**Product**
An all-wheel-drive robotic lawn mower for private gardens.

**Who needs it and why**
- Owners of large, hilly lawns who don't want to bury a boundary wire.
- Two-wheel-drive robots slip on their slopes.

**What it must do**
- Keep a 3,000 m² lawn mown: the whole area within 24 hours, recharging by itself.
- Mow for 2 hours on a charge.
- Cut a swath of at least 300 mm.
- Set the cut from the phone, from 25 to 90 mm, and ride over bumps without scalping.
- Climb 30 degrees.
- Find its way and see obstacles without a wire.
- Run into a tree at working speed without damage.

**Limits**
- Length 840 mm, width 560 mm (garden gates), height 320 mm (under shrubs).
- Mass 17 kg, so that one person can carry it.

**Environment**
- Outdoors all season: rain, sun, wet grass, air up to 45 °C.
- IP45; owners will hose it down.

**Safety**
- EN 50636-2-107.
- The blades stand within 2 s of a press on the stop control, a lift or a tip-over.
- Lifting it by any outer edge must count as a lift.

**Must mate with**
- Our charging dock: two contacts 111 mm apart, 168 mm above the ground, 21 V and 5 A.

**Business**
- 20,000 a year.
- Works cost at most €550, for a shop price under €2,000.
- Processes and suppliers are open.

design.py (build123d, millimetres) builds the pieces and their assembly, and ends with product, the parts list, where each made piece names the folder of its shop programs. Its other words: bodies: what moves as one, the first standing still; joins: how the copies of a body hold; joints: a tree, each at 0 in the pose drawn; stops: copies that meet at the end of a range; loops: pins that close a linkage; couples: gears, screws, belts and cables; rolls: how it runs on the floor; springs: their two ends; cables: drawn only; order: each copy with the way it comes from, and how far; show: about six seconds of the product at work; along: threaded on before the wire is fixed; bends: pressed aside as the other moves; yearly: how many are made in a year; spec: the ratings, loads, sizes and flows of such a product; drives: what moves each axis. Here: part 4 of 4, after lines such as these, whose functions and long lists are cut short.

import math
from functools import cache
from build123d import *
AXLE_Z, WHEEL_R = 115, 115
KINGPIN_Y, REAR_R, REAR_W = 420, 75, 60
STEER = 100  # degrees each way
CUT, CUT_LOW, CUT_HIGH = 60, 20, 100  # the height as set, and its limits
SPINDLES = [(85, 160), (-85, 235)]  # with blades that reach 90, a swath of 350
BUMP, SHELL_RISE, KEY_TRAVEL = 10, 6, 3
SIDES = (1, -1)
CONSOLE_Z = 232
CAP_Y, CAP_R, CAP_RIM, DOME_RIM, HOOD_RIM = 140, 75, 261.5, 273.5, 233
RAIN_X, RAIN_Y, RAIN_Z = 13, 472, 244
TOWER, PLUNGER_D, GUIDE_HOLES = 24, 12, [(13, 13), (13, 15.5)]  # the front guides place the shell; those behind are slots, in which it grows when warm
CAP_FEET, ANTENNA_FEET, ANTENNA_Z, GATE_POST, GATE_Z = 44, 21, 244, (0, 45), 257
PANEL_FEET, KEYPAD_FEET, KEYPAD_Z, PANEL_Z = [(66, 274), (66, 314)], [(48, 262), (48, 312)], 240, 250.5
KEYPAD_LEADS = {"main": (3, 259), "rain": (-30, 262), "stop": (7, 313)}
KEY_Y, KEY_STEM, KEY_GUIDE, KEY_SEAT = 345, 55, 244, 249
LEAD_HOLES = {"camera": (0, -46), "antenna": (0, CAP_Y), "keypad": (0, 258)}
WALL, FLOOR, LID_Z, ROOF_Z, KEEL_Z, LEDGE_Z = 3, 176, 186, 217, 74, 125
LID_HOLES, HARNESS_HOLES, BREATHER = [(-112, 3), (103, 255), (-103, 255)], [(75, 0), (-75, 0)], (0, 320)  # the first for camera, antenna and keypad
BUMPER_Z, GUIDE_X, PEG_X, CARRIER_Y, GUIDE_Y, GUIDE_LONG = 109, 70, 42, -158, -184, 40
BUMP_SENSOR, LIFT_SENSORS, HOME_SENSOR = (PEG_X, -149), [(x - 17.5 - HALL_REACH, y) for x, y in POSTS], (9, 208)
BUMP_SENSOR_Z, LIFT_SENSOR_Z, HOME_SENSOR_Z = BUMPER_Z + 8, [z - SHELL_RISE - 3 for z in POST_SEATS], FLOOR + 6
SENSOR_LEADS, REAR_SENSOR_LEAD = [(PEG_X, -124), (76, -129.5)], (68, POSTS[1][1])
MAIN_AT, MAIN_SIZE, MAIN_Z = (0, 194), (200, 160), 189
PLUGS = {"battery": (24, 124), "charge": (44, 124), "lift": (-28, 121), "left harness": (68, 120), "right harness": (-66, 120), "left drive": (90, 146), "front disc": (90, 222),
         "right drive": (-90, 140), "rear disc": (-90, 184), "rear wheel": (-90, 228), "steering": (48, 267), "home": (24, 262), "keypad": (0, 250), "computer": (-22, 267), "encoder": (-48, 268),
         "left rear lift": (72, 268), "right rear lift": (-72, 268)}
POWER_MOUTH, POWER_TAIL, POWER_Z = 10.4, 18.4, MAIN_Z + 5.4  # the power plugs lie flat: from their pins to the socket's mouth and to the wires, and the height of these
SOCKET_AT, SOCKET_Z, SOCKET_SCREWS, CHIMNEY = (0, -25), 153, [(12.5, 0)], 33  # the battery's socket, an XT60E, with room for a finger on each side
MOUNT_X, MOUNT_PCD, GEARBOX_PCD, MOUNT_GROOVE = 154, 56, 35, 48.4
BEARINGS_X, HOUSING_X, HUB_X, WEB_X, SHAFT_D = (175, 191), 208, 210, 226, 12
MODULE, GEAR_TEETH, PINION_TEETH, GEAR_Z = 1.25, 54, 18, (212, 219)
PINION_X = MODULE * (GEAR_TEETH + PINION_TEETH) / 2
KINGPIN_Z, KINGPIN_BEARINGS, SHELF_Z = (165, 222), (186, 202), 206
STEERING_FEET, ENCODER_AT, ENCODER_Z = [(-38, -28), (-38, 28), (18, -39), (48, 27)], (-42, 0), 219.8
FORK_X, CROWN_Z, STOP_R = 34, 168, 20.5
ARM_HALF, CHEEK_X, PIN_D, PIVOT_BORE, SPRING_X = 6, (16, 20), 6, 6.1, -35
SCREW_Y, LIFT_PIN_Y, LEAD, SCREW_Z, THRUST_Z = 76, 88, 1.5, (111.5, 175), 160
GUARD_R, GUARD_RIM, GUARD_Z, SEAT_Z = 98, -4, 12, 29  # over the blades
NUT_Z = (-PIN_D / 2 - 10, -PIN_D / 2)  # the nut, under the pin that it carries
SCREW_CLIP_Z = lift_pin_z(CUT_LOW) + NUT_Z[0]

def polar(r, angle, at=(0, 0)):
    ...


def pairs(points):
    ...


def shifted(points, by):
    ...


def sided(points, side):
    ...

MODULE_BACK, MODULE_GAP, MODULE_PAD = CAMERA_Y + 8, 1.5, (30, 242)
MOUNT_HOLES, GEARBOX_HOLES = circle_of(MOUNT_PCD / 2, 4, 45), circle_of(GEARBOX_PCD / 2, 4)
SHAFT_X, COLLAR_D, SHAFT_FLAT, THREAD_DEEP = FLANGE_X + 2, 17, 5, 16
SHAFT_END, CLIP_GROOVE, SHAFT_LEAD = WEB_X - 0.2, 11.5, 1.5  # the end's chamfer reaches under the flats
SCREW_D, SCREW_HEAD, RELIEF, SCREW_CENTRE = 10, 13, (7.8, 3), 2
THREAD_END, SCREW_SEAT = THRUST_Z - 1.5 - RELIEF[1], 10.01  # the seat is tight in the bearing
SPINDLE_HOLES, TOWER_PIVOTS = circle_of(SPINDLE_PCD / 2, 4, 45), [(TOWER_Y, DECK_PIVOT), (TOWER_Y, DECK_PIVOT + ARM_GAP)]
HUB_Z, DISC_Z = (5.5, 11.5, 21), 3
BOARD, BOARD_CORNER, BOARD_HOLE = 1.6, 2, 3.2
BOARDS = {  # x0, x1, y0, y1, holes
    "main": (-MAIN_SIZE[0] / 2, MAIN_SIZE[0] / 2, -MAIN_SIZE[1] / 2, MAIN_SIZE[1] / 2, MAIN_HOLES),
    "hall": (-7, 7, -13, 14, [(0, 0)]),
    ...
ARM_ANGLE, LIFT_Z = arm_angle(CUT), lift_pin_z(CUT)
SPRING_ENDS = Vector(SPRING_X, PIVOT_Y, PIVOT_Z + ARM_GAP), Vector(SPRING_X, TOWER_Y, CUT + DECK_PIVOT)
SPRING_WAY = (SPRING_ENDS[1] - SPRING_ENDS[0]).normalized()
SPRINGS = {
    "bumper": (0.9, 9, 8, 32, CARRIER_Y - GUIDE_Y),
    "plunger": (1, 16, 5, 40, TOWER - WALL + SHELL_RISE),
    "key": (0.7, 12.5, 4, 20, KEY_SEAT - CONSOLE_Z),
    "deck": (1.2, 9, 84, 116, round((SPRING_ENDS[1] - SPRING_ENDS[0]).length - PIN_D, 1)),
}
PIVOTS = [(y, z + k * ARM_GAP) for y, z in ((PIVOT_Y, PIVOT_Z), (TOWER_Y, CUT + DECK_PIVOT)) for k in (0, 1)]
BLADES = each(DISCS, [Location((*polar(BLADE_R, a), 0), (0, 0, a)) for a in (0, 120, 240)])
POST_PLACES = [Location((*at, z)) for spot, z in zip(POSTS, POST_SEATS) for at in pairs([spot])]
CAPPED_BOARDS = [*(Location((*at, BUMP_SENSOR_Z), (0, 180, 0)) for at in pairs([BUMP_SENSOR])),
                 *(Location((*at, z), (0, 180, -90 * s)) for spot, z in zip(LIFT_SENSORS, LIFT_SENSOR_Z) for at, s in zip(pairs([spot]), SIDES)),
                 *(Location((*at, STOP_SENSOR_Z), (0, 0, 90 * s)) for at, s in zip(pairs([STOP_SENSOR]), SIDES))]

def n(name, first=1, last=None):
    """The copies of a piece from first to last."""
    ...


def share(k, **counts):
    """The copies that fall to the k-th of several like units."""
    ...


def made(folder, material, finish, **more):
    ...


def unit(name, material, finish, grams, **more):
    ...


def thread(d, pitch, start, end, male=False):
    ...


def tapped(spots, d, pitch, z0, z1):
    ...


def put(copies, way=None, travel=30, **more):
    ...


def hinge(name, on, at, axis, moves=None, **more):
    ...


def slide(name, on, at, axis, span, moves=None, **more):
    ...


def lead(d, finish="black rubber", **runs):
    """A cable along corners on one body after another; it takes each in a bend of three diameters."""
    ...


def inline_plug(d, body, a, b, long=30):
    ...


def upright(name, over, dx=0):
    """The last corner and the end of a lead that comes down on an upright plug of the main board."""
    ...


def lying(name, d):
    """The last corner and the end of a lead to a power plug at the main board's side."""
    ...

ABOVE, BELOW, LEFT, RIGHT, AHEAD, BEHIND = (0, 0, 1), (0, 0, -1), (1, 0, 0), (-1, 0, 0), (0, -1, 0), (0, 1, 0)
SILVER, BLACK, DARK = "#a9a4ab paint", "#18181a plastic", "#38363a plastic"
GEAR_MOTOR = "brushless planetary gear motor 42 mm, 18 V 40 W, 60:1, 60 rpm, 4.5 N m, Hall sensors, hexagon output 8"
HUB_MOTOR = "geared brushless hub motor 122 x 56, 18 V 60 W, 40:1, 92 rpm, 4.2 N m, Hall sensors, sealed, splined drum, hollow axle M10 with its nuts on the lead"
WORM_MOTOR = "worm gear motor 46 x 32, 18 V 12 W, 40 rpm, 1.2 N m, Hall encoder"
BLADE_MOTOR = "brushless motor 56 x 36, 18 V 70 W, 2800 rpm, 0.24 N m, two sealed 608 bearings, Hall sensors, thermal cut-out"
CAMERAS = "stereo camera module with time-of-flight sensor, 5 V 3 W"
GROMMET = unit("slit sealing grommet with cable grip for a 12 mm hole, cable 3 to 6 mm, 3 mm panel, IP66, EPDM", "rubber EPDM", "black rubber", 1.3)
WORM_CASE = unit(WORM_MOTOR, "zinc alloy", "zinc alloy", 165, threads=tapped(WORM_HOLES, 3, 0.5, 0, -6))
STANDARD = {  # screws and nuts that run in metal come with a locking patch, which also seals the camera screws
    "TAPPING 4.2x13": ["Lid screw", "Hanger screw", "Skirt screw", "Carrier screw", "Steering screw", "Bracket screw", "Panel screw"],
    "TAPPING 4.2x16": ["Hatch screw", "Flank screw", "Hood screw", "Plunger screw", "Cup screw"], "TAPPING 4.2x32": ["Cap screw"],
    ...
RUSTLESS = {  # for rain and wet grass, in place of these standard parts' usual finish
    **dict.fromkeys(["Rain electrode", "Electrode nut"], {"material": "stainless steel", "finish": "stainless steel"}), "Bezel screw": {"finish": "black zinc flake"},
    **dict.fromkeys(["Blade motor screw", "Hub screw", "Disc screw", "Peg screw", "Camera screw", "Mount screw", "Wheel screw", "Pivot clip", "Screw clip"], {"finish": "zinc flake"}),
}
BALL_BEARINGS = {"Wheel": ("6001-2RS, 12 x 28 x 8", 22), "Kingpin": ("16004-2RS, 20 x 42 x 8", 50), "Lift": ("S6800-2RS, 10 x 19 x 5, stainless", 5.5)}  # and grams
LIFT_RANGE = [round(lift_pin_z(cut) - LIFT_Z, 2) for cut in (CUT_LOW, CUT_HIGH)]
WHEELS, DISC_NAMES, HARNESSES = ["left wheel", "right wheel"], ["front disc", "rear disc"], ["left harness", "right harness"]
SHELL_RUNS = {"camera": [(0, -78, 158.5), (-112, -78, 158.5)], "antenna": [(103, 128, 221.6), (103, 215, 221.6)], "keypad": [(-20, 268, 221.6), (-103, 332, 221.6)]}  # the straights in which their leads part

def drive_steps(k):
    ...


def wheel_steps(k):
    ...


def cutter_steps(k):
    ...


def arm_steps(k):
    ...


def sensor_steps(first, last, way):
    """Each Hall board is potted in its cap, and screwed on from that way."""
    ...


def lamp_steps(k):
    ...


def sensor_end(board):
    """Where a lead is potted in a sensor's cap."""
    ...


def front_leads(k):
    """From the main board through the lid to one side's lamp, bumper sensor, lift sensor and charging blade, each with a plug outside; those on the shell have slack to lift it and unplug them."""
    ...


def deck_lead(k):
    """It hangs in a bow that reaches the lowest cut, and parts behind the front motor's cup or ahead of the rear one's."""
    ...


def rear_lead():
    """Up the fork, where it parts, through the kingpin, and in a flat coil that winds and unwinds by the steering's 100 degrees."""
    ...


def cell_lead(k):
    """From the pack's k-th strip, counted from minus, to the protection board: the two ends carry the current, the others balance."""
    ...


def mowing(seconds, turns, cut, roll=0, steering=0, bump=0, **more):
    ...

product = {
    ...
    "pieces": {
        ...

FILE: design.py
        "Battery case": made("battery_case", "PC-ABS V0", BLACK), "Battery lid": made("battery_lid", "PC-ABS V0", BLACK), "Cell holder": made("cell_holder", "PC-ABS V0", BLACK),
        "End strip": made("end_strip", "steel DC01", "nickel"), "Link strip": made("link_strip", "steel DC01", "nickel"),  # nickel-plated strip, spot-welded to the cells
        "Battery pad": made("battery_pad", "foam", "black foam"), "Cell pad": made("cell_pad", "foam", "black foam"),
        "Motor plate": made("motor_plate", "steel DC01", "zinc steel"), "Drive housing": made("drive_housing", "aluminium A380", "aluminium"),
        "Wheel shaft": made("wheel_shaft", "stainless steel 303", "stainless steel", threads=[thread(6, 1, (0, 0, SHAFT_END), (0, 0, SHAFT_END - THREAD_DEEP))]),
        "Wheel hub": made("wheel_hub", "sintered stainless steel", "stainless steel"), "Wheel": made("wheel", "PP-GF30", "#f0561d plastic", inside=BLACK),  # it is black but for the ring at its rim
        "Tyre": made("tyre", "TPU", "#333236 rubber"), "Wheel cover": made("wheel_cover", "ASA", "#121213 plastic"),
        "Steering housing": made("steering_housing", "aluminium A380", "aluminium", threads=tapped([ENCODER_AT], 3, 0.5, ENCODER_Z, ENCODER_Z - 8)), "Steering gear": made("steering_gear", "PA6-GF30", "#c9c2ad plastic"),
        "Steering pinion": made("steering_pinion", "sintered steel", "steel"), "Kingpin": made("kingpin", "stainless steel 303", "stainless steel"),
        "Fork": made("fork", "aluminium A380", "#222124 paint"), "Rear tyre": made("rear_tyre", "TPU", "#333236 rubber"),
        "Lift bracket": made("lift_bracket", "PA6-GF30", BLACK), "Bracket gasket": made("bracket_gasket", "foam", "black foam"), "Lift arm": made("lift_arm", "PA6-GF30", DARK),
        "Lead screw": made("lead_screw", "stainless steel 303", "stainless steel", threads=[thread(SCREW_D, LEAD, (0, 0, SCREW_CLIP_Z), (0, 0, THREAD_END), True)]),
        "Lift nut": made("lift_nut", "sintered bronze", "bronze", threads=tapped([(0, 0)], SCREW_D, LEAD, *NUT_Z)), "Pivot pin": made("pivot_pin", "stainless steel 304", "stainless steel"),
        "Deck": made("deck", "PP-GF30", BLACK), "Finger guard": made("finger_guard", "PA6-GF30", BLACK), "Motor cup": made("motor_cup", "aluminium A380", "aluminium"), "Cup gasket": made("cup_gasket", "foam", "black foam"),
        "Disc hub": made("disc_hub", "sintered stainless steel", "stainless steel"), "Disc": made("disc", "PA6-GF30", "#f0561d plastic"), "Blade": made("blade", "stainless steel 420", "stainless steel"),
        **{f"{kind.title()} spring": made(f"{kind}_spring", "stainless steel 304", "stainless steel") for kind in SPRINGS},
        **{f"{kind.title()} board": made(f"{kind}_board", "FR4", "green") for kind in BOARDS},
        **{name: {"bought": size, **RUSTLESS.get(name, {})} for size, names in STANDARD.items() for name in names},
        **{f"{place} bearing {ring}": unit(f"sealed ball bearing {size}", "stainless steel 440C" if "stainless" in size else "bearing steel", "steel", round(grams * part, 1))
           for place, (size, grams) in BALL_BEARINGS.items() for ring, part in (("outer", 0.65), ("inner", 0.35))},
        "Cell": unit("lithium-ion cell 18650, 3.6 V 2.5 Ah 20 A, in a nickel-plated steel can", "steel", "#3f8f6b paint", 45),
        "Protection board": unit("5S lithium-ion protection board 30 A with balancer, fuse and thermistor", "FR4", "green", 45),
        "Computer": unit("vision computing module 5 V 6 W with Wi-Fi, Bluetooth, inertial sensor and heat spreader", "aluminium", "black anodised aluminium", 70),
        **{name: unit(f"thermal gap pad {size}, 3 W/mK", "silicone", "#7d93b2 rubber", grams) for name, size, grams in (("Computer pad", "40 x 30 x 1.25", 4), ("Camera pad", "10 x 15 x 2", 0.8), ("Motor pad", "48 round x 2.5", 12))},
        "Buffer": unit("rubber buffer 15 x 15, type D, one stud M4 x 10, 55 Shore A", "rubber", "black rubber", 5, threads=[thread(4, 0.7, (0, 0, 0), (0, 0, -10), True)]),
        "Antenna": unit("RTK GNSS receiver with ceramic patch antenna, 5 V 0.5 W", "ceramic", "#d8cfb8 plastic", 48),
        "Camera module": unit(CAMERAS, "aluminium", "#8b8885 paint", 55), "Camera lens": unit(CAMERAS, "glass", "#0c0c14 plastic", 0.3),
        "Camera glass": unit("black-masked cover glass 1.6 mm, cut to shape", "glass", "#0a0908 plastic", 15),
        "Drive motor": unit(GEAR_MOTOR, "steel and zinc", "steel", 560, threads=tapped(GEARBOX_HOLES, 3, 0.5, 0, -7)), "Drive output": unit(GEAR_MOTOR, "steel C45", "steel", 13),
        "Hub motor axle": unit(HUB_MOTOR, "steel and copper", "steel", 640, threads=[thread(10, 1, (0, 0, s * FORK_X), (0, 0, s * (FORK_X + 14)), True) for s in SIDES]),
        "Hub motor shell": unit(HUB_MOTOR, "aluminium", "#222124 paint", 520),
        "Steering motor": WORM_CASE, "Steering output": unit(WORM_MOTOR, "steel", "steel", 5), "Lift motor": WORM_CASE, "Lift output": unit(WORM_MOTOR, "steel", "steel", 5),
        "Blade motor": unit(BLADE_MOTOR, "steel and copper", "black anodised aluminium", 370, threads=tapped(SPINDLE_HOLES, 4, 0.7, 0, 7)),
        "Blade rotor": unit(BLADE_MOTOR, "steel", "steel", 20, threads=tapped([(0, 0)], 4, 0.7, HUB_Z[0] + 0.2 - SEAT_Z, HUB_Z[0] + 11 - SEAT_Z)),
        "Bumper guide": unit("shoulder screw 6 x 40, M5, ISO 7379, stainless", "stainless steel", "stainless steel", 12.7, threads=[thread(5, 0.8, (0, 0, 0), (0, 0, -9.5), True)]),
        "Blade screw": unit("mower blade shoulder screw 5.5 x 1.1, M4, stainless", "stainless steel", "stainless steel", 2, threads=[thread(4, 0.7, (0, 0, 0), (0, 0, -7), True)]),
        "Lid grommet": GROMMET, "Floor grommet": GROMMET, "Sensor grommet": GROMMET, "Cup grommet": GROMMET, "Camera grommet": GROMMET,
        "Harness grommet": unit("slit four-way sealing grommet for a 12 mm hole, leads 3 mm, 3 mm panel, EPDM", "rubber EPDM", "black rubber", 1.2),
        "Breather": unit("push-in breather with PTFE membrane for a 12 mm hole, 3 mm panel, IP67", "rubber EPDM", "grey rubber", 1.3),
        "Kingpin bung": unit("slit cable seal for a 12 mm bore, cable 4 mm, EPDM", "rubber EPDM", "black rubber", 1.4), "Fork sleeve": unit("slit rubber cable sleeve 4 x 11.6 x 16, EPDM", "rubber EPDM", "black rubber", 1.7),
        "Battery socket": unit("panel connector XT60E-M, 30 A", "PA6", "#e8b417 plastic", 6), "Battery plug": unit("cable connector XT60H-F with sheath, 30 A", "PA6", "#e8b417 plastic", 4.5),
        "Electrode tag": unit("solder tag M4, straight", "brass, tinned", "tinned", 0.15),
        "Bore circlip": unit("bore circlip DIN 472 28 x 1.2, groove 29.4 x 1.3", "spring steel", "blackened spring steel", 1.8),
        "Bearing sleeve": unit("spacer sleeve 12.2 x 16 x 8", "steel", "zinc steel", 5.3), "Kingpin sleeve": unit("spacer sleeve 20.2 x 25 x 8", "steel", "zinc steel", 10.7),
        "Wheel circlip": unit("shaft circlip DIN 471 12 x 1, groove 11.5 x 1.1", "spring steel", "blackened spring steel", 0.5),
        "Kingpin circlip": unit("shaft circlip DIN 471 20 x 1.2, groove 19 x 1.3", "spring steel", "blackened spring steel", 1.3),
        "Wheel seal": unit("rotary shaft seal 12 x 28 x 7, type AS, nbr", "rubber", "black rubber", 6), "Kingpin seal": unit("rotary shaft seal 25 x 42 x 5, type AS, nbr", "rubber", "black rubber", 8),
        "Lift seal": unit("rotary shaft seal 13 x 32 x 7, type AS, nbr", "rubber", "black rubber", 8),
        "Wheel washer": unit("large washer ISO 7093 M6", "stainless steel", "stainless steel", 2.8), "Hub washer": unit("large washer ISO 7093 M4", "stainless steel", "stainless steel", 0.8),
        "Key washer": unit("large washer ISO 7093 M3", "stainless steel", "stainless steel", 0.3),
        "Arm bush": unit("flanged plain bush 6 x 8 x 6, flange 12, plastic", "filled pa6 with solid lubricant", "dark grey plastic", 0.3),
        "Encoder magnet": unit("ring magnet 40 x 32 x 4, magnetised across", "neodymium", "nickel", 13.6), "Plunger magnet": unit("ring magnet 20 x 10 x 5, magnetised along, neodymium", "neodymium", "nickel", 8.8),
        "Bumper magnet": unit("ring magnet 12 x 4.2 x 3, magnetised along, neodymium", "neodymium", "nickel", 2.2),
        "Deck magnet": unit("ring magnet 9 x 3.2 x 2.5, magnetised along, neodymium", "neodymium", "nickel", 1), "Cap O-ring": unit("O-ring 108 x 3, silicone", "silicone", "#f0561d rubber", 3),
    },
    "bodies": {
        "chassis": ["Chassis-1"],
        "shell": [*share(0, Shell=1, Left_insert=1, Right_insert=1, Left_headlight=1, Right_headlight=1, Lamp_board=2, Lamp_cover=2, Lamp_screw=4, Contact_holder=2, Charging_blade=2, Camera_tray=1, Camera_housing=1, Camera_grommet=1, Camera_screw=4,
                         Camera_bezel=1, Camera_glass=1, Camera_module=1, Camera_lens=2, Camera_pad=2, Module_screw=2, Bezel_screw=4, Camera_hood=1, Hood_screw=2, Antenna_base=1, Antenna=1, Antenna_screw=4, Cap_ring=1, Antenna_dome=1,
                         Cap_screw=3, Panel=1, Keypad=1, Keypad_board=1, Keypad_screw=4, Panel_screw=4, Rain_electrode=2, Electrode_tag=2, Electrode_nut=2, Plunger=4, Plunger_screw=4, Plunger_magnet=4, Key_spring=2,
                         Flank=1, Flank_screw=4, Left_skirt=1, Right_skirt=1, Rear_skirt=1, Skirt_screw=10, Bumper_hanger=2, Hanger_screw=4, Bumper_spring=2),
                  "Cap O-ring-1", *share(3, Hall_board=2, Sensor_cap=2, Sensor_screw=2)],
        "stop key": share(0, Stop_key=1, Key_magnet=2, Key_washer=2, Key_screw=2),
        "bumper": share(0, Bumper=1, Bumper_insert=2, Bumper_guide=2, Peg_insert=2, Bumper_magnet=2, Peg_screw=2, Buffer_insert=4, Buffer=4),
        **{name: share(k, Wheel=1, Tyre=1, Wheel_cover=1, Wheel_hub=1, Wheel_washer=1, Wheel_screw=1, Wheel_shaft=1, Drive_output=1, Wheel_bearing_inner=2, Bearing_sleeve=1, Wheel_circlip=1) for k, name in enumerate(WHEELS)},
        "fork": share(0, Fork=1, Kingpin=1, Kingpin_bearing_inner=2, Kingpin_sleeve=1, Kingpin_circlip=1, Steering_gear=1, Encoder_magnet=1, Hub_motor_axle=1, Axle_nut=2, Kingpin_bung=1, Fork_sleeve=1),
        "rear wheel": ["Hub motor shell-1", "Rear tyre-1"],
        "steering pinion": ["Steering pinion-1", "Steering output-1"],
        "lead screw": ["Lead screw-1", "Lift output-1", "Lift bearing inner-1", "Screw clip-1"],
        "lift nut": ["Lift nut-1"], "lift pin": ["Pivot pin-5", "Pivot clip-5"],
        "lower arm": share(0, Lift_arm=1, Arm_bush=4), "upper arm": share(1, Lift_arm=1, Arm_bush=4),
        "deck": [*share(0, Deck=1, Deck_magnet=1, Magnet_screw=1, Blade_motor=2, Blade_motor_screw=8, Cup_gasket=2, Motor_cup=2, Motor_pad=2, Cup_grommet=2, Cup_screw=6, Finger_guard=2, Guard_screw=6), *n("Motor O-ring", 1, 2), *share(1, Pivot_pin=2, Pivot_clip=2)],
        **{name: share(k, Disc=1, Disc_hub=1, Blade_rotor=1, Hub_washer=1, Hub_screw=1, Disc_screw=3, Blade_insert=3, Blade_screw=3) for k, name in enumerate(DISC_NAMES)},
        **{f"blade {k + 1}": share(k, Blade=1) for k in range(len(BLADES))},
    },
    "joins": [
        *([copy, "Shell-1", "glue"] for copy in share(0, Left_insert=1, Right_insert=1, Left_headlight=1, Right_headlight=1, Contact_holder=2)),
        *([a, b, how] for k in (0, 1) for (a, b), how in (
            (share(k, Contact_holder=1, Charging_blade=1), "overmould"), (share(k, Tyre=1, Wheel=1), "overmould"),
            (share(k, Wheel_hub=1, Wheel=1), "press"),  # the hexagon carries the torque, and the wheel's screw clamps it
            (share(k, Wheel_cover=1, Wheel=1), "snap"), (share(k, Wheel_seal=1, Drive_housing=1), "press"), (share(k, Wheel_circlip=1, Wheel_shaft=1), "snap"), (share(k, Bore_circlip=1, Drive_housing=1), "snap"),
            (share(k, Cup_grommet=1, Motor_cup=1), "snap"))),
        *([*share(k, Plunger_magnet=1, Plunger=1), "glue"] for k in range(len(POST_PLACES))),
        *([*share(k, Hall_board=1, Sensor_cap=1), "glue"] for k in range(len(CAPPED_BOARDS))), *([*share(k, Lamp_board=1, Lamp_cover=1), "glue"] for k in (0, 1)),  # potted, the lamps in clear silicone
        *([copy, f"Drive housing-{k + 1}", "press"] for k in (0, 1) for copy in share(k, Wheel_bearing_outer=2)),
        *([copy, f"Lift arm-{k + 1}", "press"] for k in (0, 1) for copy in share(k, Arm_bush=4)),
        *([copy, f"Disc-{k + 1}", "press"] for k in (0, 1) for copy in share(k, Blade_insert=3)),  # the inserts are knurled and melted in
        *([copy, "Chassis-1", "press"] for copy in n("Mount insert", 1, 8)), *([copy, "Bumper-1", "press"] for copy in share(0, Bumper_insert=2, Peg_insert=2, Buffer_insert=4)),  # melted in
        *([copy, "Steering housing-1", "press"] for copy in share(0, Kingpin_bearing_outer=2, Kingpin_seal=1)),
        *([cell, holder, "glue"] for cell in n("Cell", 1, 20) for holder in n("Cell holder", 1, 2)),
        *([cell, strip, "weld"] for strip, first, last in (("End strip-1", 1, 4), ("Link strip-1", 1, 8), ("Link strip-2", 5, 12), ("Link strip-3", 9, 16), ("Link strip-4", 13, 20), ("End strip-2", 17, 20))
          for cell in n("Cell", first, last)),  # by spots
        ["Battery lid-1", "Battery case-1", "weld"], ["Cap ring-1", "Antenna base-1", "weld"],  # by ultrasound
        ["Battery pad-1", "Battery lid-1", "glue"], ["Cell pad-1", "Link strip-3", "glue"], ["Sink gasket-1", "Heat sink-1", "glue"], ["Computer pad-1", "Heat sink-1", "glue"],  # all pads are self-adhesive on one side
        *(pair for k in (1, 2) for pair in ([f"Camera pad-{k}", "Camera module-1", "glue"], [f"Motor pad-{k}", f"Blade motor-{k}", "glue"])),
        ["Protection board-1", "Cell holder-1", "glue"], ["Protection board-1", "Cell holder-2", "glue"],
        ["Battery plug-1", "Battery socket-1", "press"],  # plugged in, and held by its sprung contacts
        ["Camera glass-1", "Camera bezel-1", "glue"], ["Camera module-1", "Camera glass-1", "glue"], ["Camera bezel-1", "Camera housing-1", "glue"],  # sealant, which keeps the head dry
        *([copy, "Stop key-1", "glue"] for copy in n("Key magnet", 1, 2)), ["Encoder magnet-1", "Steering gear-1", "glue"], ["Fork sleeve-1", "Fork-1", "glue"],
        ["Steering pinion-1", "Steering output-1", "glue"],  # retaining compound; the flats carry the torque
        ["Kingpin-1", "Fork-1", "press"], ["Kingpin bung-1", "Kingpin-1", "press"], ["Lift bearing outer-1", "Lift bracket-1", "press"], ["Lift seal-1", "Lift bracket-1", "press"], ["Lift bearing inner-1", "Lead screw-1", "press"],
        ["Rear tyre-1", "Hub motor shell-1", "overmould"],  # moulded on the bare shell, before the motor's maker fills it
        ["Cap O-ring-1", "Antenna dome-1", "press"],  # stretched round the dome's rim, and wiped with silicone-safe grease before the cap ring goes over it
        ["Kingpin circlip-1", "Kingpin-1", "snap"], ["Camera grommet-1", "Camera housing-1", "snap"], *([copy, "Chassis-1", "snap"] for copy in share(0, Floor_grommet=2, Sensor_grommet=2)),

        *([copy, "Lid-1", "snap"] for copy in share(0, Lid_grommet=3, Harness_grommet=2, Breather=1)),
    ],
    "joints": [
        *(hinge(name, "chassis", (s * (BEARINGS_X[0] + 12), 0, AXLE_Z), LEFT) for name, s in zip(WHEELS, SIDES)),
        hinge("steering", "chassis", (0, KINGPIN_Y, KINGPIN_BEARINGS[0] + 11), ABOVE, "fork", range=[-STEER, STEER]),
        hinge("steering pinion", "chassis", (PINION_X, KINGPIN_Y, SHELF_Z), ABOVE),
        hinge("rear wheel", "fork", (0, KINGPIN_Y, REAR_R), LEFT),
        slide("deck lift", "chassis", (0, SCREW_Y, LIFT_Z), ABOVE, LIFT_RANGE, "lift nut", after={"deck float": 0}),
        hinge("lead screw", "chassis", (0, SCREW_Y, THRUST_Z + 2.5), ABOVE),
        slide("deck float", "lift nut", (0, LIFT_PIN_Y, LIFT_Z), ABOVE, [0, LIFT_RANGE[1]], "lift pin", after={"deck lift": 0}, holds_by="load"),  # over a bump the pin leaves the nut; its range is that of the cut as set, and grows as the nut goes down
        hinge("upper arm", "chassis", (0, *PIVOTS[1]), LEFT),
        hinge("lower arm", "chassis", (0, *PIVOTS[0]), LEFT),
        hinge("deck", "upper arm", (0, *PIVOTS[3]), LEFT),
        *(hinge(name, "deck", (*at, CUT + SEAT_Z), ABOVE) for name, at in zip(DISC_NAMES, SPINDLES)),
        *(hinge(f"blade {k + 1}", DISC_NAMES[k // 3], place.position, ABOVE, holds_by="load") for k, place in enumerate(BLADES)),
        slide("shell lift", "chassis", (0, 160, FLOOR), ABOVE, [0, SHELL_RISE], "shell"),
        slide("bumper", "shell", (0, CARRIER_Y, BUMPER_Z), BEHIND, [0, BUMP]),
        slide("stop key", "shell", (0, KEY_Y, CONSOLE_Z), BELOW, [0, KEY_TRAVEL]),
    ],
    "loops": [{"between": ["lower arm", "deck"], "at": [0, *PIVOTS[2]], "axis": list(LEFT)},
              {"between": ["upper arm", "lift pin"], "type": "slot", "at": [0, LIFT_PIN_Y, LIFT_Z], "axis": list(LEFT), "along": [0, *polar(1, ARM_ANGLE)]}],
    "couples": [
        {"follows": "steering pinion", "drive": "steering", "ratio": -GEAR_TEETH / PINION_TEETH, "between": ["Steering pinion-1", "Steering gear-1"]},
        {"follows": "lead screw", "drive": "deck lift", "ratio": -360 / LEAD, "between": ["Lead screw-1", "Lift nut-1"]},
    ],
    "stops": [
        {"joint": "deck lift", "at": LIFT_RANGE[0], "between": ["Lift nut-1", "Screw clip-1"]}, {"joint": "deck lift", "at": LIFT_RANGE[1], "between": ["Lift nut-1", "Lift bracket-1"]},
        {"joint": "deck float", "at": 0, "between": ["Pivot pin-5", "Lift nut-1"]}, {"joint": "deck float", "at": LIFT_RANGE[1], "between": ["Pivot pin-5", "Lift bracket-1"]},
        {"joint": "bumper", "at": 0, "between": ["Bumper guide-1", "Bumper hanger-1"]}, {"joint": "bumper", "at": BUMP, "between": ["Bumper-1", "Bumper carrier-1"]},
        {"joint": "shell lift", "at": 0, "between": ["Shell-1", "Chassis-1"]}, {"joint": "shell lift", "at": SHELL_RISE, "between": ["Plunger-3", "Chassis-1"]},
        {"joint": "stop key", "at": 0, "between": ["Key washer-1", "Shell-1"]}, {"joint": "stop key", "at": KEY_TRAVEL, "between": ["Stop key-1", "Shell-1"]},
    ],
    "bends": [[copy, "Bumper carrier-1"] for copy in n("Buffer", 1, 4)],
    "springs": [
        *({"copy": f"Bumper spring-{k + 1}", "from": ["bumper", [s * GUIDE_X, GUIDE_Y, BUMPER_Z]], "to": ["shell", [s * GUIDE_X, CARRIER_Y, BUMPER_Z]]} for k, s in enumerate(SIDES)),
        *({"copy": f"Key spring-{k + 1}", "from": ["shell", [s * KEY_STEM, KEY_Y, CONSOLE_Z]], "to": ["stop key", [s * KEY_STEM, KEY_Y, KEY_SEAT]]} for k, s in enumerate(SIDES)),
        *({"copy": f"Plunger spring-{k + 1}", "from": ["shell", list(p.position - Vector(0, 0, SHELL_RISE))], "to": ["chassis", list(p.position + Vector(0, 0, TOWER - WALL))]} for k, p in enumerate(POST_PLACES)),
        {"copy": "Deck spring-1", "from": ["chassis", list(SPRING_ENDS[0] + SPRING_WAY * (PIN_D / 2))], "to": ["deck", list(SPRING_ENDS[1] - SPRING_WAY * (PIN_D / 2))]},
    ],
    "drives": [
        *({"joint": name, "by": share(k, Drive_motor=1, Drive_output=1), "rated": 4.5, "peak": 9, "speed": 360} for k, name in enumerate(WHEELS)),
        {"joint": "rear wheel", "by": ["Hub motor axle-1", "Hub motor shell-1"], "rated": 4.2, "peak": 7, "speed": 552},
        {"joint": "steering", "by": ["Steering motor-1", "Steering output-1"], "rated": 3.3, "peak": 5, "speed": 80},
        {"joint": "deck lift", "by": ["Lift motor-1", "Lift output-1"], "rated": 200, "peak": 400, "speed": 1},
        *({"joint": name, "by": share(k, Blade_motor=1, Blade_rotor=1), "rated": 0.24, "peak": 0.4, "speed": 16800} for k, name in enumerate(DISC_NAMES)),
    ],
    "rolls": {"along": list(AHEAD), "wheels": [["left wheel", "Tyre-1"], ["right wheel", "Tyre-2"], ["rear wheel", "Rear tyre-1"]]},
    # Rails: VBAT, 18 V (15 to 21) and 20 A at most, from the 5S4P pack through its protection board, its plug, the main board's fuse and its power switch; the dock's 21 V, 5 A come in by the charging blades and a diode.
    #   The switch is two transistors, which the power key closes and the controller holds closed; once the mower is switched off, nothing behind the fuse is live.
    #   5 V, 3 A from VBAT by a step-down converter: computer, cameras, RTK receiver, comparators, brake relays, the brushless motors' Hall sensors. 3.3 V, 0.3 A from 5 V: controller, latch, gates, tilt sensor, encoder.
    #   What leaves the sealed box for lamps (VBAT) and for Hall boards and keypad (3.3 V) passes a resettable fuse of 0.2 A each.
    # Loads: left drive, right drive (2.5 A, peak 5), rear wheel (3.3 A, peak 5.5), front disc, rear disc (4 A, peak 6): a three-phase driver each, on the plug of that name, by an eight-core lead with the Hall wires.
    #   Steering (0.7 A, limit 1.1 A, which its gear bears) and lift (limit 0.36 A, which its end stops bear): a bridge each; their worms hold them. Steering encoder, trimmed and zeroed over its serial lines: plug "encoder". Deck's home sensor: plug "home".
    #   Headlights (VBAT, 35 mA each, switched), bumper and front lift sensors: plugs "left harness" and "right harness". Rear lift sensors: plugs "left rear lift" and "right rear lift".
    #   Cameras and RTK receiver: the computer, plug "computer". Rain electrodes and the stop key's two Hall boards: by the keypad board and plug "keypad".
    #   The boards outside the chassis are varnished and have soldered leads; sensors and lamps are potted as well. The plugs out there are sealed, and pass the 12 mm holes, which slit grommets then close.
    # Stop: either end of the stop key (14 mT up, 27 at the least when down, trips at 21), any of four lift sensors (35 mT seated, 11 lifted, trips at 22), a plug of theirs that is off, a tilt over 45 degrees or a controller in reset
    #   clears a latch through a comparator; only the start key sets it again. Cleared, it holds the wheels' pulse lines low, which shorts their windings, shuts the discs' drivers off and drops their relays,
    #   which lay 1.8 ohm on each phase: 4.7 A, and the discs stand in 1.2 s. The relays brake without power too.
    #   The key's magnets turn their south to their sensors, the plungers' magnets their north downward. The bumper (2 mT out, 5 where the buffers touch) and home (5 mT) are read by the controller.
    "cables": [
        *(cell_lead(k) for k in range(6)),
        *(lead(3.2, colour, chassis=[(s * 2, -43, 122), (s * 2, -43, 135), (s * 28, -27, 135), (s * 28, -25, 80), (s * 3.6, -25, 80), (s * 3.6, -25, SOCKET_Z - 26)]) for s, colour in zip(SIDES, ("red rubber", "black rubber"))),
        lead(6, "red rubber", chassis=[(*SOCKET_AT, SOCKET_Z + 4), (*SOCKET_AT, 176), (PLUGS["battery"][0], 26, 177), (PLUGS["battery"][0], 49, POWER_Z), (PLUGS["battery"][0], PLUGS["battery"][1] - POWER_MOUTH, POWER_Z)]),
        *(lead(5, chassis=[(s * (MOUNT_X - 98), 0, AXLE_Z), (s * 40, 0, AXLE_Z), (s * 40, 0, 147), (s * 102, 12, 147), (s * 102, 25, 176.5), (s * 102, 49, POWER_Z), (s * 123.4, 95, POWER_Z), *lying(name, 5)])
          for s, name in zip(SIDES, ("left drive", "right drive"))),
        *rear_lead(),
        lead(4, chassis=[(PINION_X, KINGPIN_Y - 74, SHELF_Z - 12.5), (PINION_X + 4, 316, SHELF_Z - 12.5), (PINION_X + 3, 296, 211.5), *upright("steering", 211.5)]),
        lead(4, chassis=[(-74, SCREW_Y, FLOOR + WALL + 12.5), (-87, SCREW_Y, FLOOR + WALL + 12.5), (-87, 103, FLOOR + WALL + 12.5), (PLUGS["lift"][0], 95, 211.5), *upright("lift", 211.5)]),
        *deck_lead(0), *deck_lead(1), *front_leads(0), *front_leads(1),
        *(lead(3, chassis=[sensor_end(board), (x, y, sensor_end(board)[2]), (x, y, 191), (x, 330, 191), (s * 72, 300, 208), *upright(name, 208)])
          for s, board, (x, y), name in zip(SIDES, CAPPED_BOARDS[4:], pairs([REAR_SENSOR_LEAD]), ("left rear lift", "right rear lift"))),
        lead(3, chassis=[(ENCODER_AT[0] + 9, KINGPIN_Y - 10, ENCODER_Z + BOARD + 2), (-37, 394, ENCODER_Z + BOARD + 2), (-42, 371, 208), *upright("encoder", 208)]),
        lead(3, chassis=[(HOME_SENSOR[0] + 5, HOME_SENSOR[1], HOME_SENSOR_Z + 3.2), (24, HOME_SENSOR[1], HOME_SENSOR_Z + 3.2), (24, 282, HOME_SENSOR_Z + 3.2), (24, 282, 208), *upright("home", 208)]),
        lead(4, chassis=[(-22, 292, MAIN_Z + BOARD), (-22, 292, 211.5), *upright("computer", 211.5)]),
        # camera, antenna and keypad: each lead lies in a loop with a plug, so that the shell can be lifted and taken off
        lead(4, shell=[(0, MODULE_BACK + 4, 222), (*LEAD_HOLES["camera"], 210)],
             chassis=[(*LEAD_HOLES["camera"], 158.5), *SHELL_RUNS["camera"], (-112, -56, 190.5), (*LID_HOLES[0], 204.5), (*LID_HOLES[0], 164), (-89, 18, 171.5), (-89, 66, 208.5), (-84, 304, 210), (-36, 304, 210), (-36, 304, MAIN_Z + BOARD)]),
        lead(4, shell=[(-3, CAP_Y, ANTENNA_Z - 3), (-3, CAP_Y, 220.2)],
             chassis=[*SHELL_RUNS["antenna"], (*LID_HOLES[1], 234), (*LID_HOLES[1], 198.5), (92, 322, 203), (36, 322, 203), (36, 322, MAIN_Z + BOARD)]),
        lead(4, shell=[(*KEYPAD_LEADS["main"], KEYPAD_Z - BOARD), (*KEYPAD_LEADS["main"], 221.6)],
             chassis=[*SHELL_RUNS["keypad"], (-103, 292, 221.6), (*LID_HOLES[2], 234), (*LID_HOLES[2], 196), (-64, 250, 211.5), *upright("keypad", 211.5)]),
        *(inline_plug(8, "chassis", *run) for run in SHELL_RUNS.values()),
        *(lead(3, shell=[sensor_end(board), (s * 5, KEY_Y, sensor_end(board)[2]), (s * 5, 331, 236.4), (*sided([KEYPAD_LEADS["stop"]], s)[0], 236.4)]) for s, board in zip(SIDES, CAPPED_BOARDS[6:])),
        *(lead(1.6, shell=[(s * (RAIN_X + 12), RAIN_Y, RAIN_Z - 6.6), (s * 72, 470, 228), (s * 74, 340, 226), (s * 30, 310, 226.5), (s * 1.2 - 2, 256, 226.5), (s * 1.2 - 2, 256, 237), (*shifted([KEYPAD_LEADS["rain"]], (s * 1.8, 0))[0], 237)]) for s in SIDES),
    ],
    "order": [
        put("Chassis-1"), put(share(0, Floor_grommet=2, Sensor_grommet=2), ABOVE, 40), put("Battery socket-1", ABOVE, 50), put(n("Socket screw", 1, 2), ABOVE, 50),
        *drive_steps(0), *drive_steps(1),
        *sensor_steps(5, 6, BELOW),
        {"group": "steering head", "steps": [
            put("Steering housing-1"), put(share(0, Kingpin_bearing_outer=1, Kingpin_bearing_inner=1), BELOW), put("Kingpin seal-1", BELOW), put("Kingpin sleeve-1", ABOVE), put(share(1, Kingpin_bearing_outer=1, Kingpin_bearing_inner=1), ABOVE),
            put(share(0, Steering_motor=1, Steering_output=1), BELOW, 40), put(n("Steering motor screw", 1, 4), ABOVE), put("Steering pinion-1", ABOVE)]},
        {"group": "rear wheel", "steps": [put(share(0, Hub_motor_axle=1, Hub_motor_shell=1)), put("Rear tyre-1", LEFT, 80)]},
        {"group": "fork", "steps": [put("Fork-1"), put("Kingpin-1", ABOVE), put("Kingpin bung-1", BELOW), put("Fork sleeve-1", ABOVE), put("@rear wheel", BELOW, 110), put("Axle nut-1", LEFT), put("Axle nut-2", RIGHT)]},
        put("Steering O-ring-1", ABOVE), put("@steering head", ABOVE, 40), put(n("Steering screw", 1, 4), ABOVE), put("@fork", BELOW, 180), put("Steering gear-1", ABOVE), put("Kingpin circlip-1", ABOVE),
        put("Encoder magnet-1", ABOVE), put("Encoder board-1", ABOVE), put("Encoder screw-1", ABOVE),
        put(share(0, Lift_motor=1, Lift_output=1), ABOVE), put(n("Lift motor screw", 1, 4), BELOW),
        {"group": "guard", "steps": [put("Deck-1"), put("Deck magnet-1", ABOVE), put("Magnet screw-1", ABOVE)]},
        {"group": "deck", "steps": [
            put("Lift bracket-1"), put(share(0, Lift_bearing_outer=1, Lift_bearing_inner=1), ABOVE), put("Lead screw-1", ABOVE, 70), put("Lift seal-1", ABOVE), put("Lift nut-1", BELOW, 40), put("Screw clip-1", BEHIND, 15),
            arm_steps(0), arm_steps(1), put("@arm 2", BEHIND, 80), put("@arm 1", BELOW, 40), put(n("Pivot pin", 1, 2), LEFT, 70), put("Pivot pin-5", RIGHT, 70), put("@guard", BELOW, 80), put(n("Pivot pin", 3, 4), LEFT, 70),
            put(n("Pivot clip", 1, 5), AHEAD, 12), put("Deck spring-1", RIGHT, 20), *cutter_steps(0), *cutter_steps(1), put("Bracket gasket-1", ABOVE)]},
        put("@deck", BELOW, 140), put(n("Bracket screw", 1, 4), ABOVE),
        put("Hall board-9", ABOVE), put("Board screw-9", ABOVE),
        {"group": "sink", "steps": [put("Heat sink-1"), put("Sink gasket-1", BELOW, 40), put("Computer pad-1", ABOVE)]}, put("@sink", ABOVE, 50),
        put(["Main board-1", "Computer-1"], ABOVE), put(share(0, Board_screw=8, Computer_screw=4), ABOVE),
        {"group": "lid", "steps": [put("Lid-1"), put("Lid seal-1", BELOW), put(share(0, Lid_grommet=3, Harness_grommet=2, Breather=1), ABOVE)]},
        put("@lid", ABOVE, 60), put(n("Lid screw", 1, 20), ABOVE),
        {"group": "cells", "steps": [put("Cell holder-1"), put(n("Cell", 1, 20), ABOVE), put("Cell holder-2", ABOVE), put(["End strip-2", "Link strip-1", "Link strip-3"], ABOVE),
                                     put(["End strip-1", "Link strip-2", "Link strip-4"], BELOW), put("Protection board-1", BEHIND)]},
        {"group": "battery", "steps": [put("Battery case-1"), put("@cells", ABOVE, 80), put("Cell pad-1", ABOVE), put("Battery lid-1", ABOVE), put("Battery pad-1", ABOVE)]},
        put("Battery plug-1", BELOW, 90), put("@battery", BELOW, 90), put("Hatch gasket-1", BELOW), put("Hatch-1", BELOW), put(n("Hatch screw", 1, 8), BELOW),
        {"group": "carrier", "steps": [put("Bumper carrier-1"), *sensor_steps(1, 4, BELOW)]},
        put("@carrier", AHEAD, 90), put(n("Carrier screw", 1, 4), ABOVE),
        {"group": "bumper bar", "steps": [put("Bumper-1"), put(share(0, Bumper_insert=2, Peg_insert=2, Buffer_insert=4), BEHIND), put(share(0, Bumper_magnet=2, Buffer=4), BEHIND), put(n("Peg screw", 1, 2), BEHIND)]},
        {"group": "camera front", "steps": [put("Camera bezel-1"), put(share(0, Camera_module=1, Camera_lens=2), BEHIND), put(share(0, Module_screw=2, Camera_pad=2), BEHIND), put("Camera glass-1", AHEAD)]},
        {"group": "camera", "steps": [put("Camera housing-1"), put("Camera grommet-1", ABOVE, 10), put("@camera front", AHEAD), put(n("Bezel screw", 1, 4), AHEAD)]},
        {"group": "antenna", "steps": [put("Antenna base-1"), put("Antenna-1", ABOVE), put(n("Antenna screw", 1, 4), ABOVE), put("Antenna dome-1", ABOVE, 40), put("Cap O-ring-1", ABOVE), put("Cap ring-1", ABOVE)]},
        {"group": "panel", "steps": [put("Panel-1"), put("Keypad-1", BELOW), put("Keypad board-1", BELOW), put(n("Keypad screw", 1, 4), BELOW)]},
        {"group": "stop key", "steps": [put("Stop key-1"), put(n("Key magnet", 1, 2), BELOW)]},
        {"group": "contact 1", "steps": [put("Contact holder-1"), put("Charging blade-1", ABOVE)]}, {"group": "contact 2", "steps": [put("Contact holder-2"), put("Charging blade-2", ABOVE)]},
        {"group": "shell", "steps": [
            put("Shell-1"), put(share(0, Left_insert=1, Right_insert=1), BELOW, 110), put(share(0, Left_headlight=1, Right_headlight=1), path=[[0, 5.5, 0], [0, 0, -80]]), put("@contact 1", BELOW, 70), put("@contact 2", BELOW, 70),
            *lamp_steps(0), *lamp_steps(1), put("Camera tray-1", ABOVE, 60), put("@camera", ABOVE, 60), put(n("Camera screw", 1, 4), BELOW), put("Camera hood-1", ABOVE, 50), put(n("Hood screw", 1, 2), BELOW),
            put("@antenna", ABOVE, 50), put(n("Cap screw", 1, 3), BELOW, 40), *sensor_steps(7, 8, ABOVE), put("@panel", ABOVE), put(n("Panel screw", 1, 4), BELOW),
            put(n("Key spring", 1, 2), ABOVE), put("@stop key", ABOVE, 40), put(n("Key washer", 1, 2), BELOW), put(n("Key screw", 1, 2), BELOW), put(n("Rain electrode", 1, 2), ABOVE), put(n("Electrode tag", 1, 2), BELOW), put(n("Electrode nut", 1, 2), BELOW),
            put(n("Bumper hanger", 1, 2), BELOW, 50), put(n("Hanger screw", 1, 4), BELOW, 60), put(n("Bumper guide", 1, 2), BEHIND, 55), put(n("Bumper spring", 1, 2), AHEAD, 40), put("@bumper bar", AHEAD, 90)]},
        put("@shell", ABOVE, 150), put(n("Plunger spring", 1, 4), BELOW, 40), put(n("Plunger", 1, 4), BELOW, 40), put(n("Plunger screw", 1, 4), BELOW, 50), put(n("Plunger magnet", 1, 4), BELOW),
        {"group": "flank", "steps": [put("Flank-1"), put(share(0, Left_skirt=1, Right_skirt=1), BELOW), put("Rear skirt-1", BELOW), put(n("Skirt screw", 1, 10), BELOW)]},
        put("@flank", path=[[0, 0, -42], [0, 420, 0]]), put(n("Flank screw", 1, 4), BELOW, 75),
        *wheel_steps(0), *wheel_steps(1),
    ],
    "show": [
        mowing(1.2, 2, CUT_LOW + 10, light=True), mowing(0.9, 5, CUT_LOW + 10, roll=200, bump=7, steady=True), mowing(0.9, 8, CUT_LOW + 10, roll=400, steady=True),
        mowing(1.2, 11, CUT_HIGH - 5, roll=400, steering=90), mowing(1, 14, CUT, roll=400), mowing(1.3, 18, CUT, roll=700, steady=True),
    ],
    "spec": {"size": [496, 760, 281], "grams": 15000, "volts": 18, "watts": 90, "run_hours": 2, "ip": 45},  # the mass is an estimate; IPX5
}
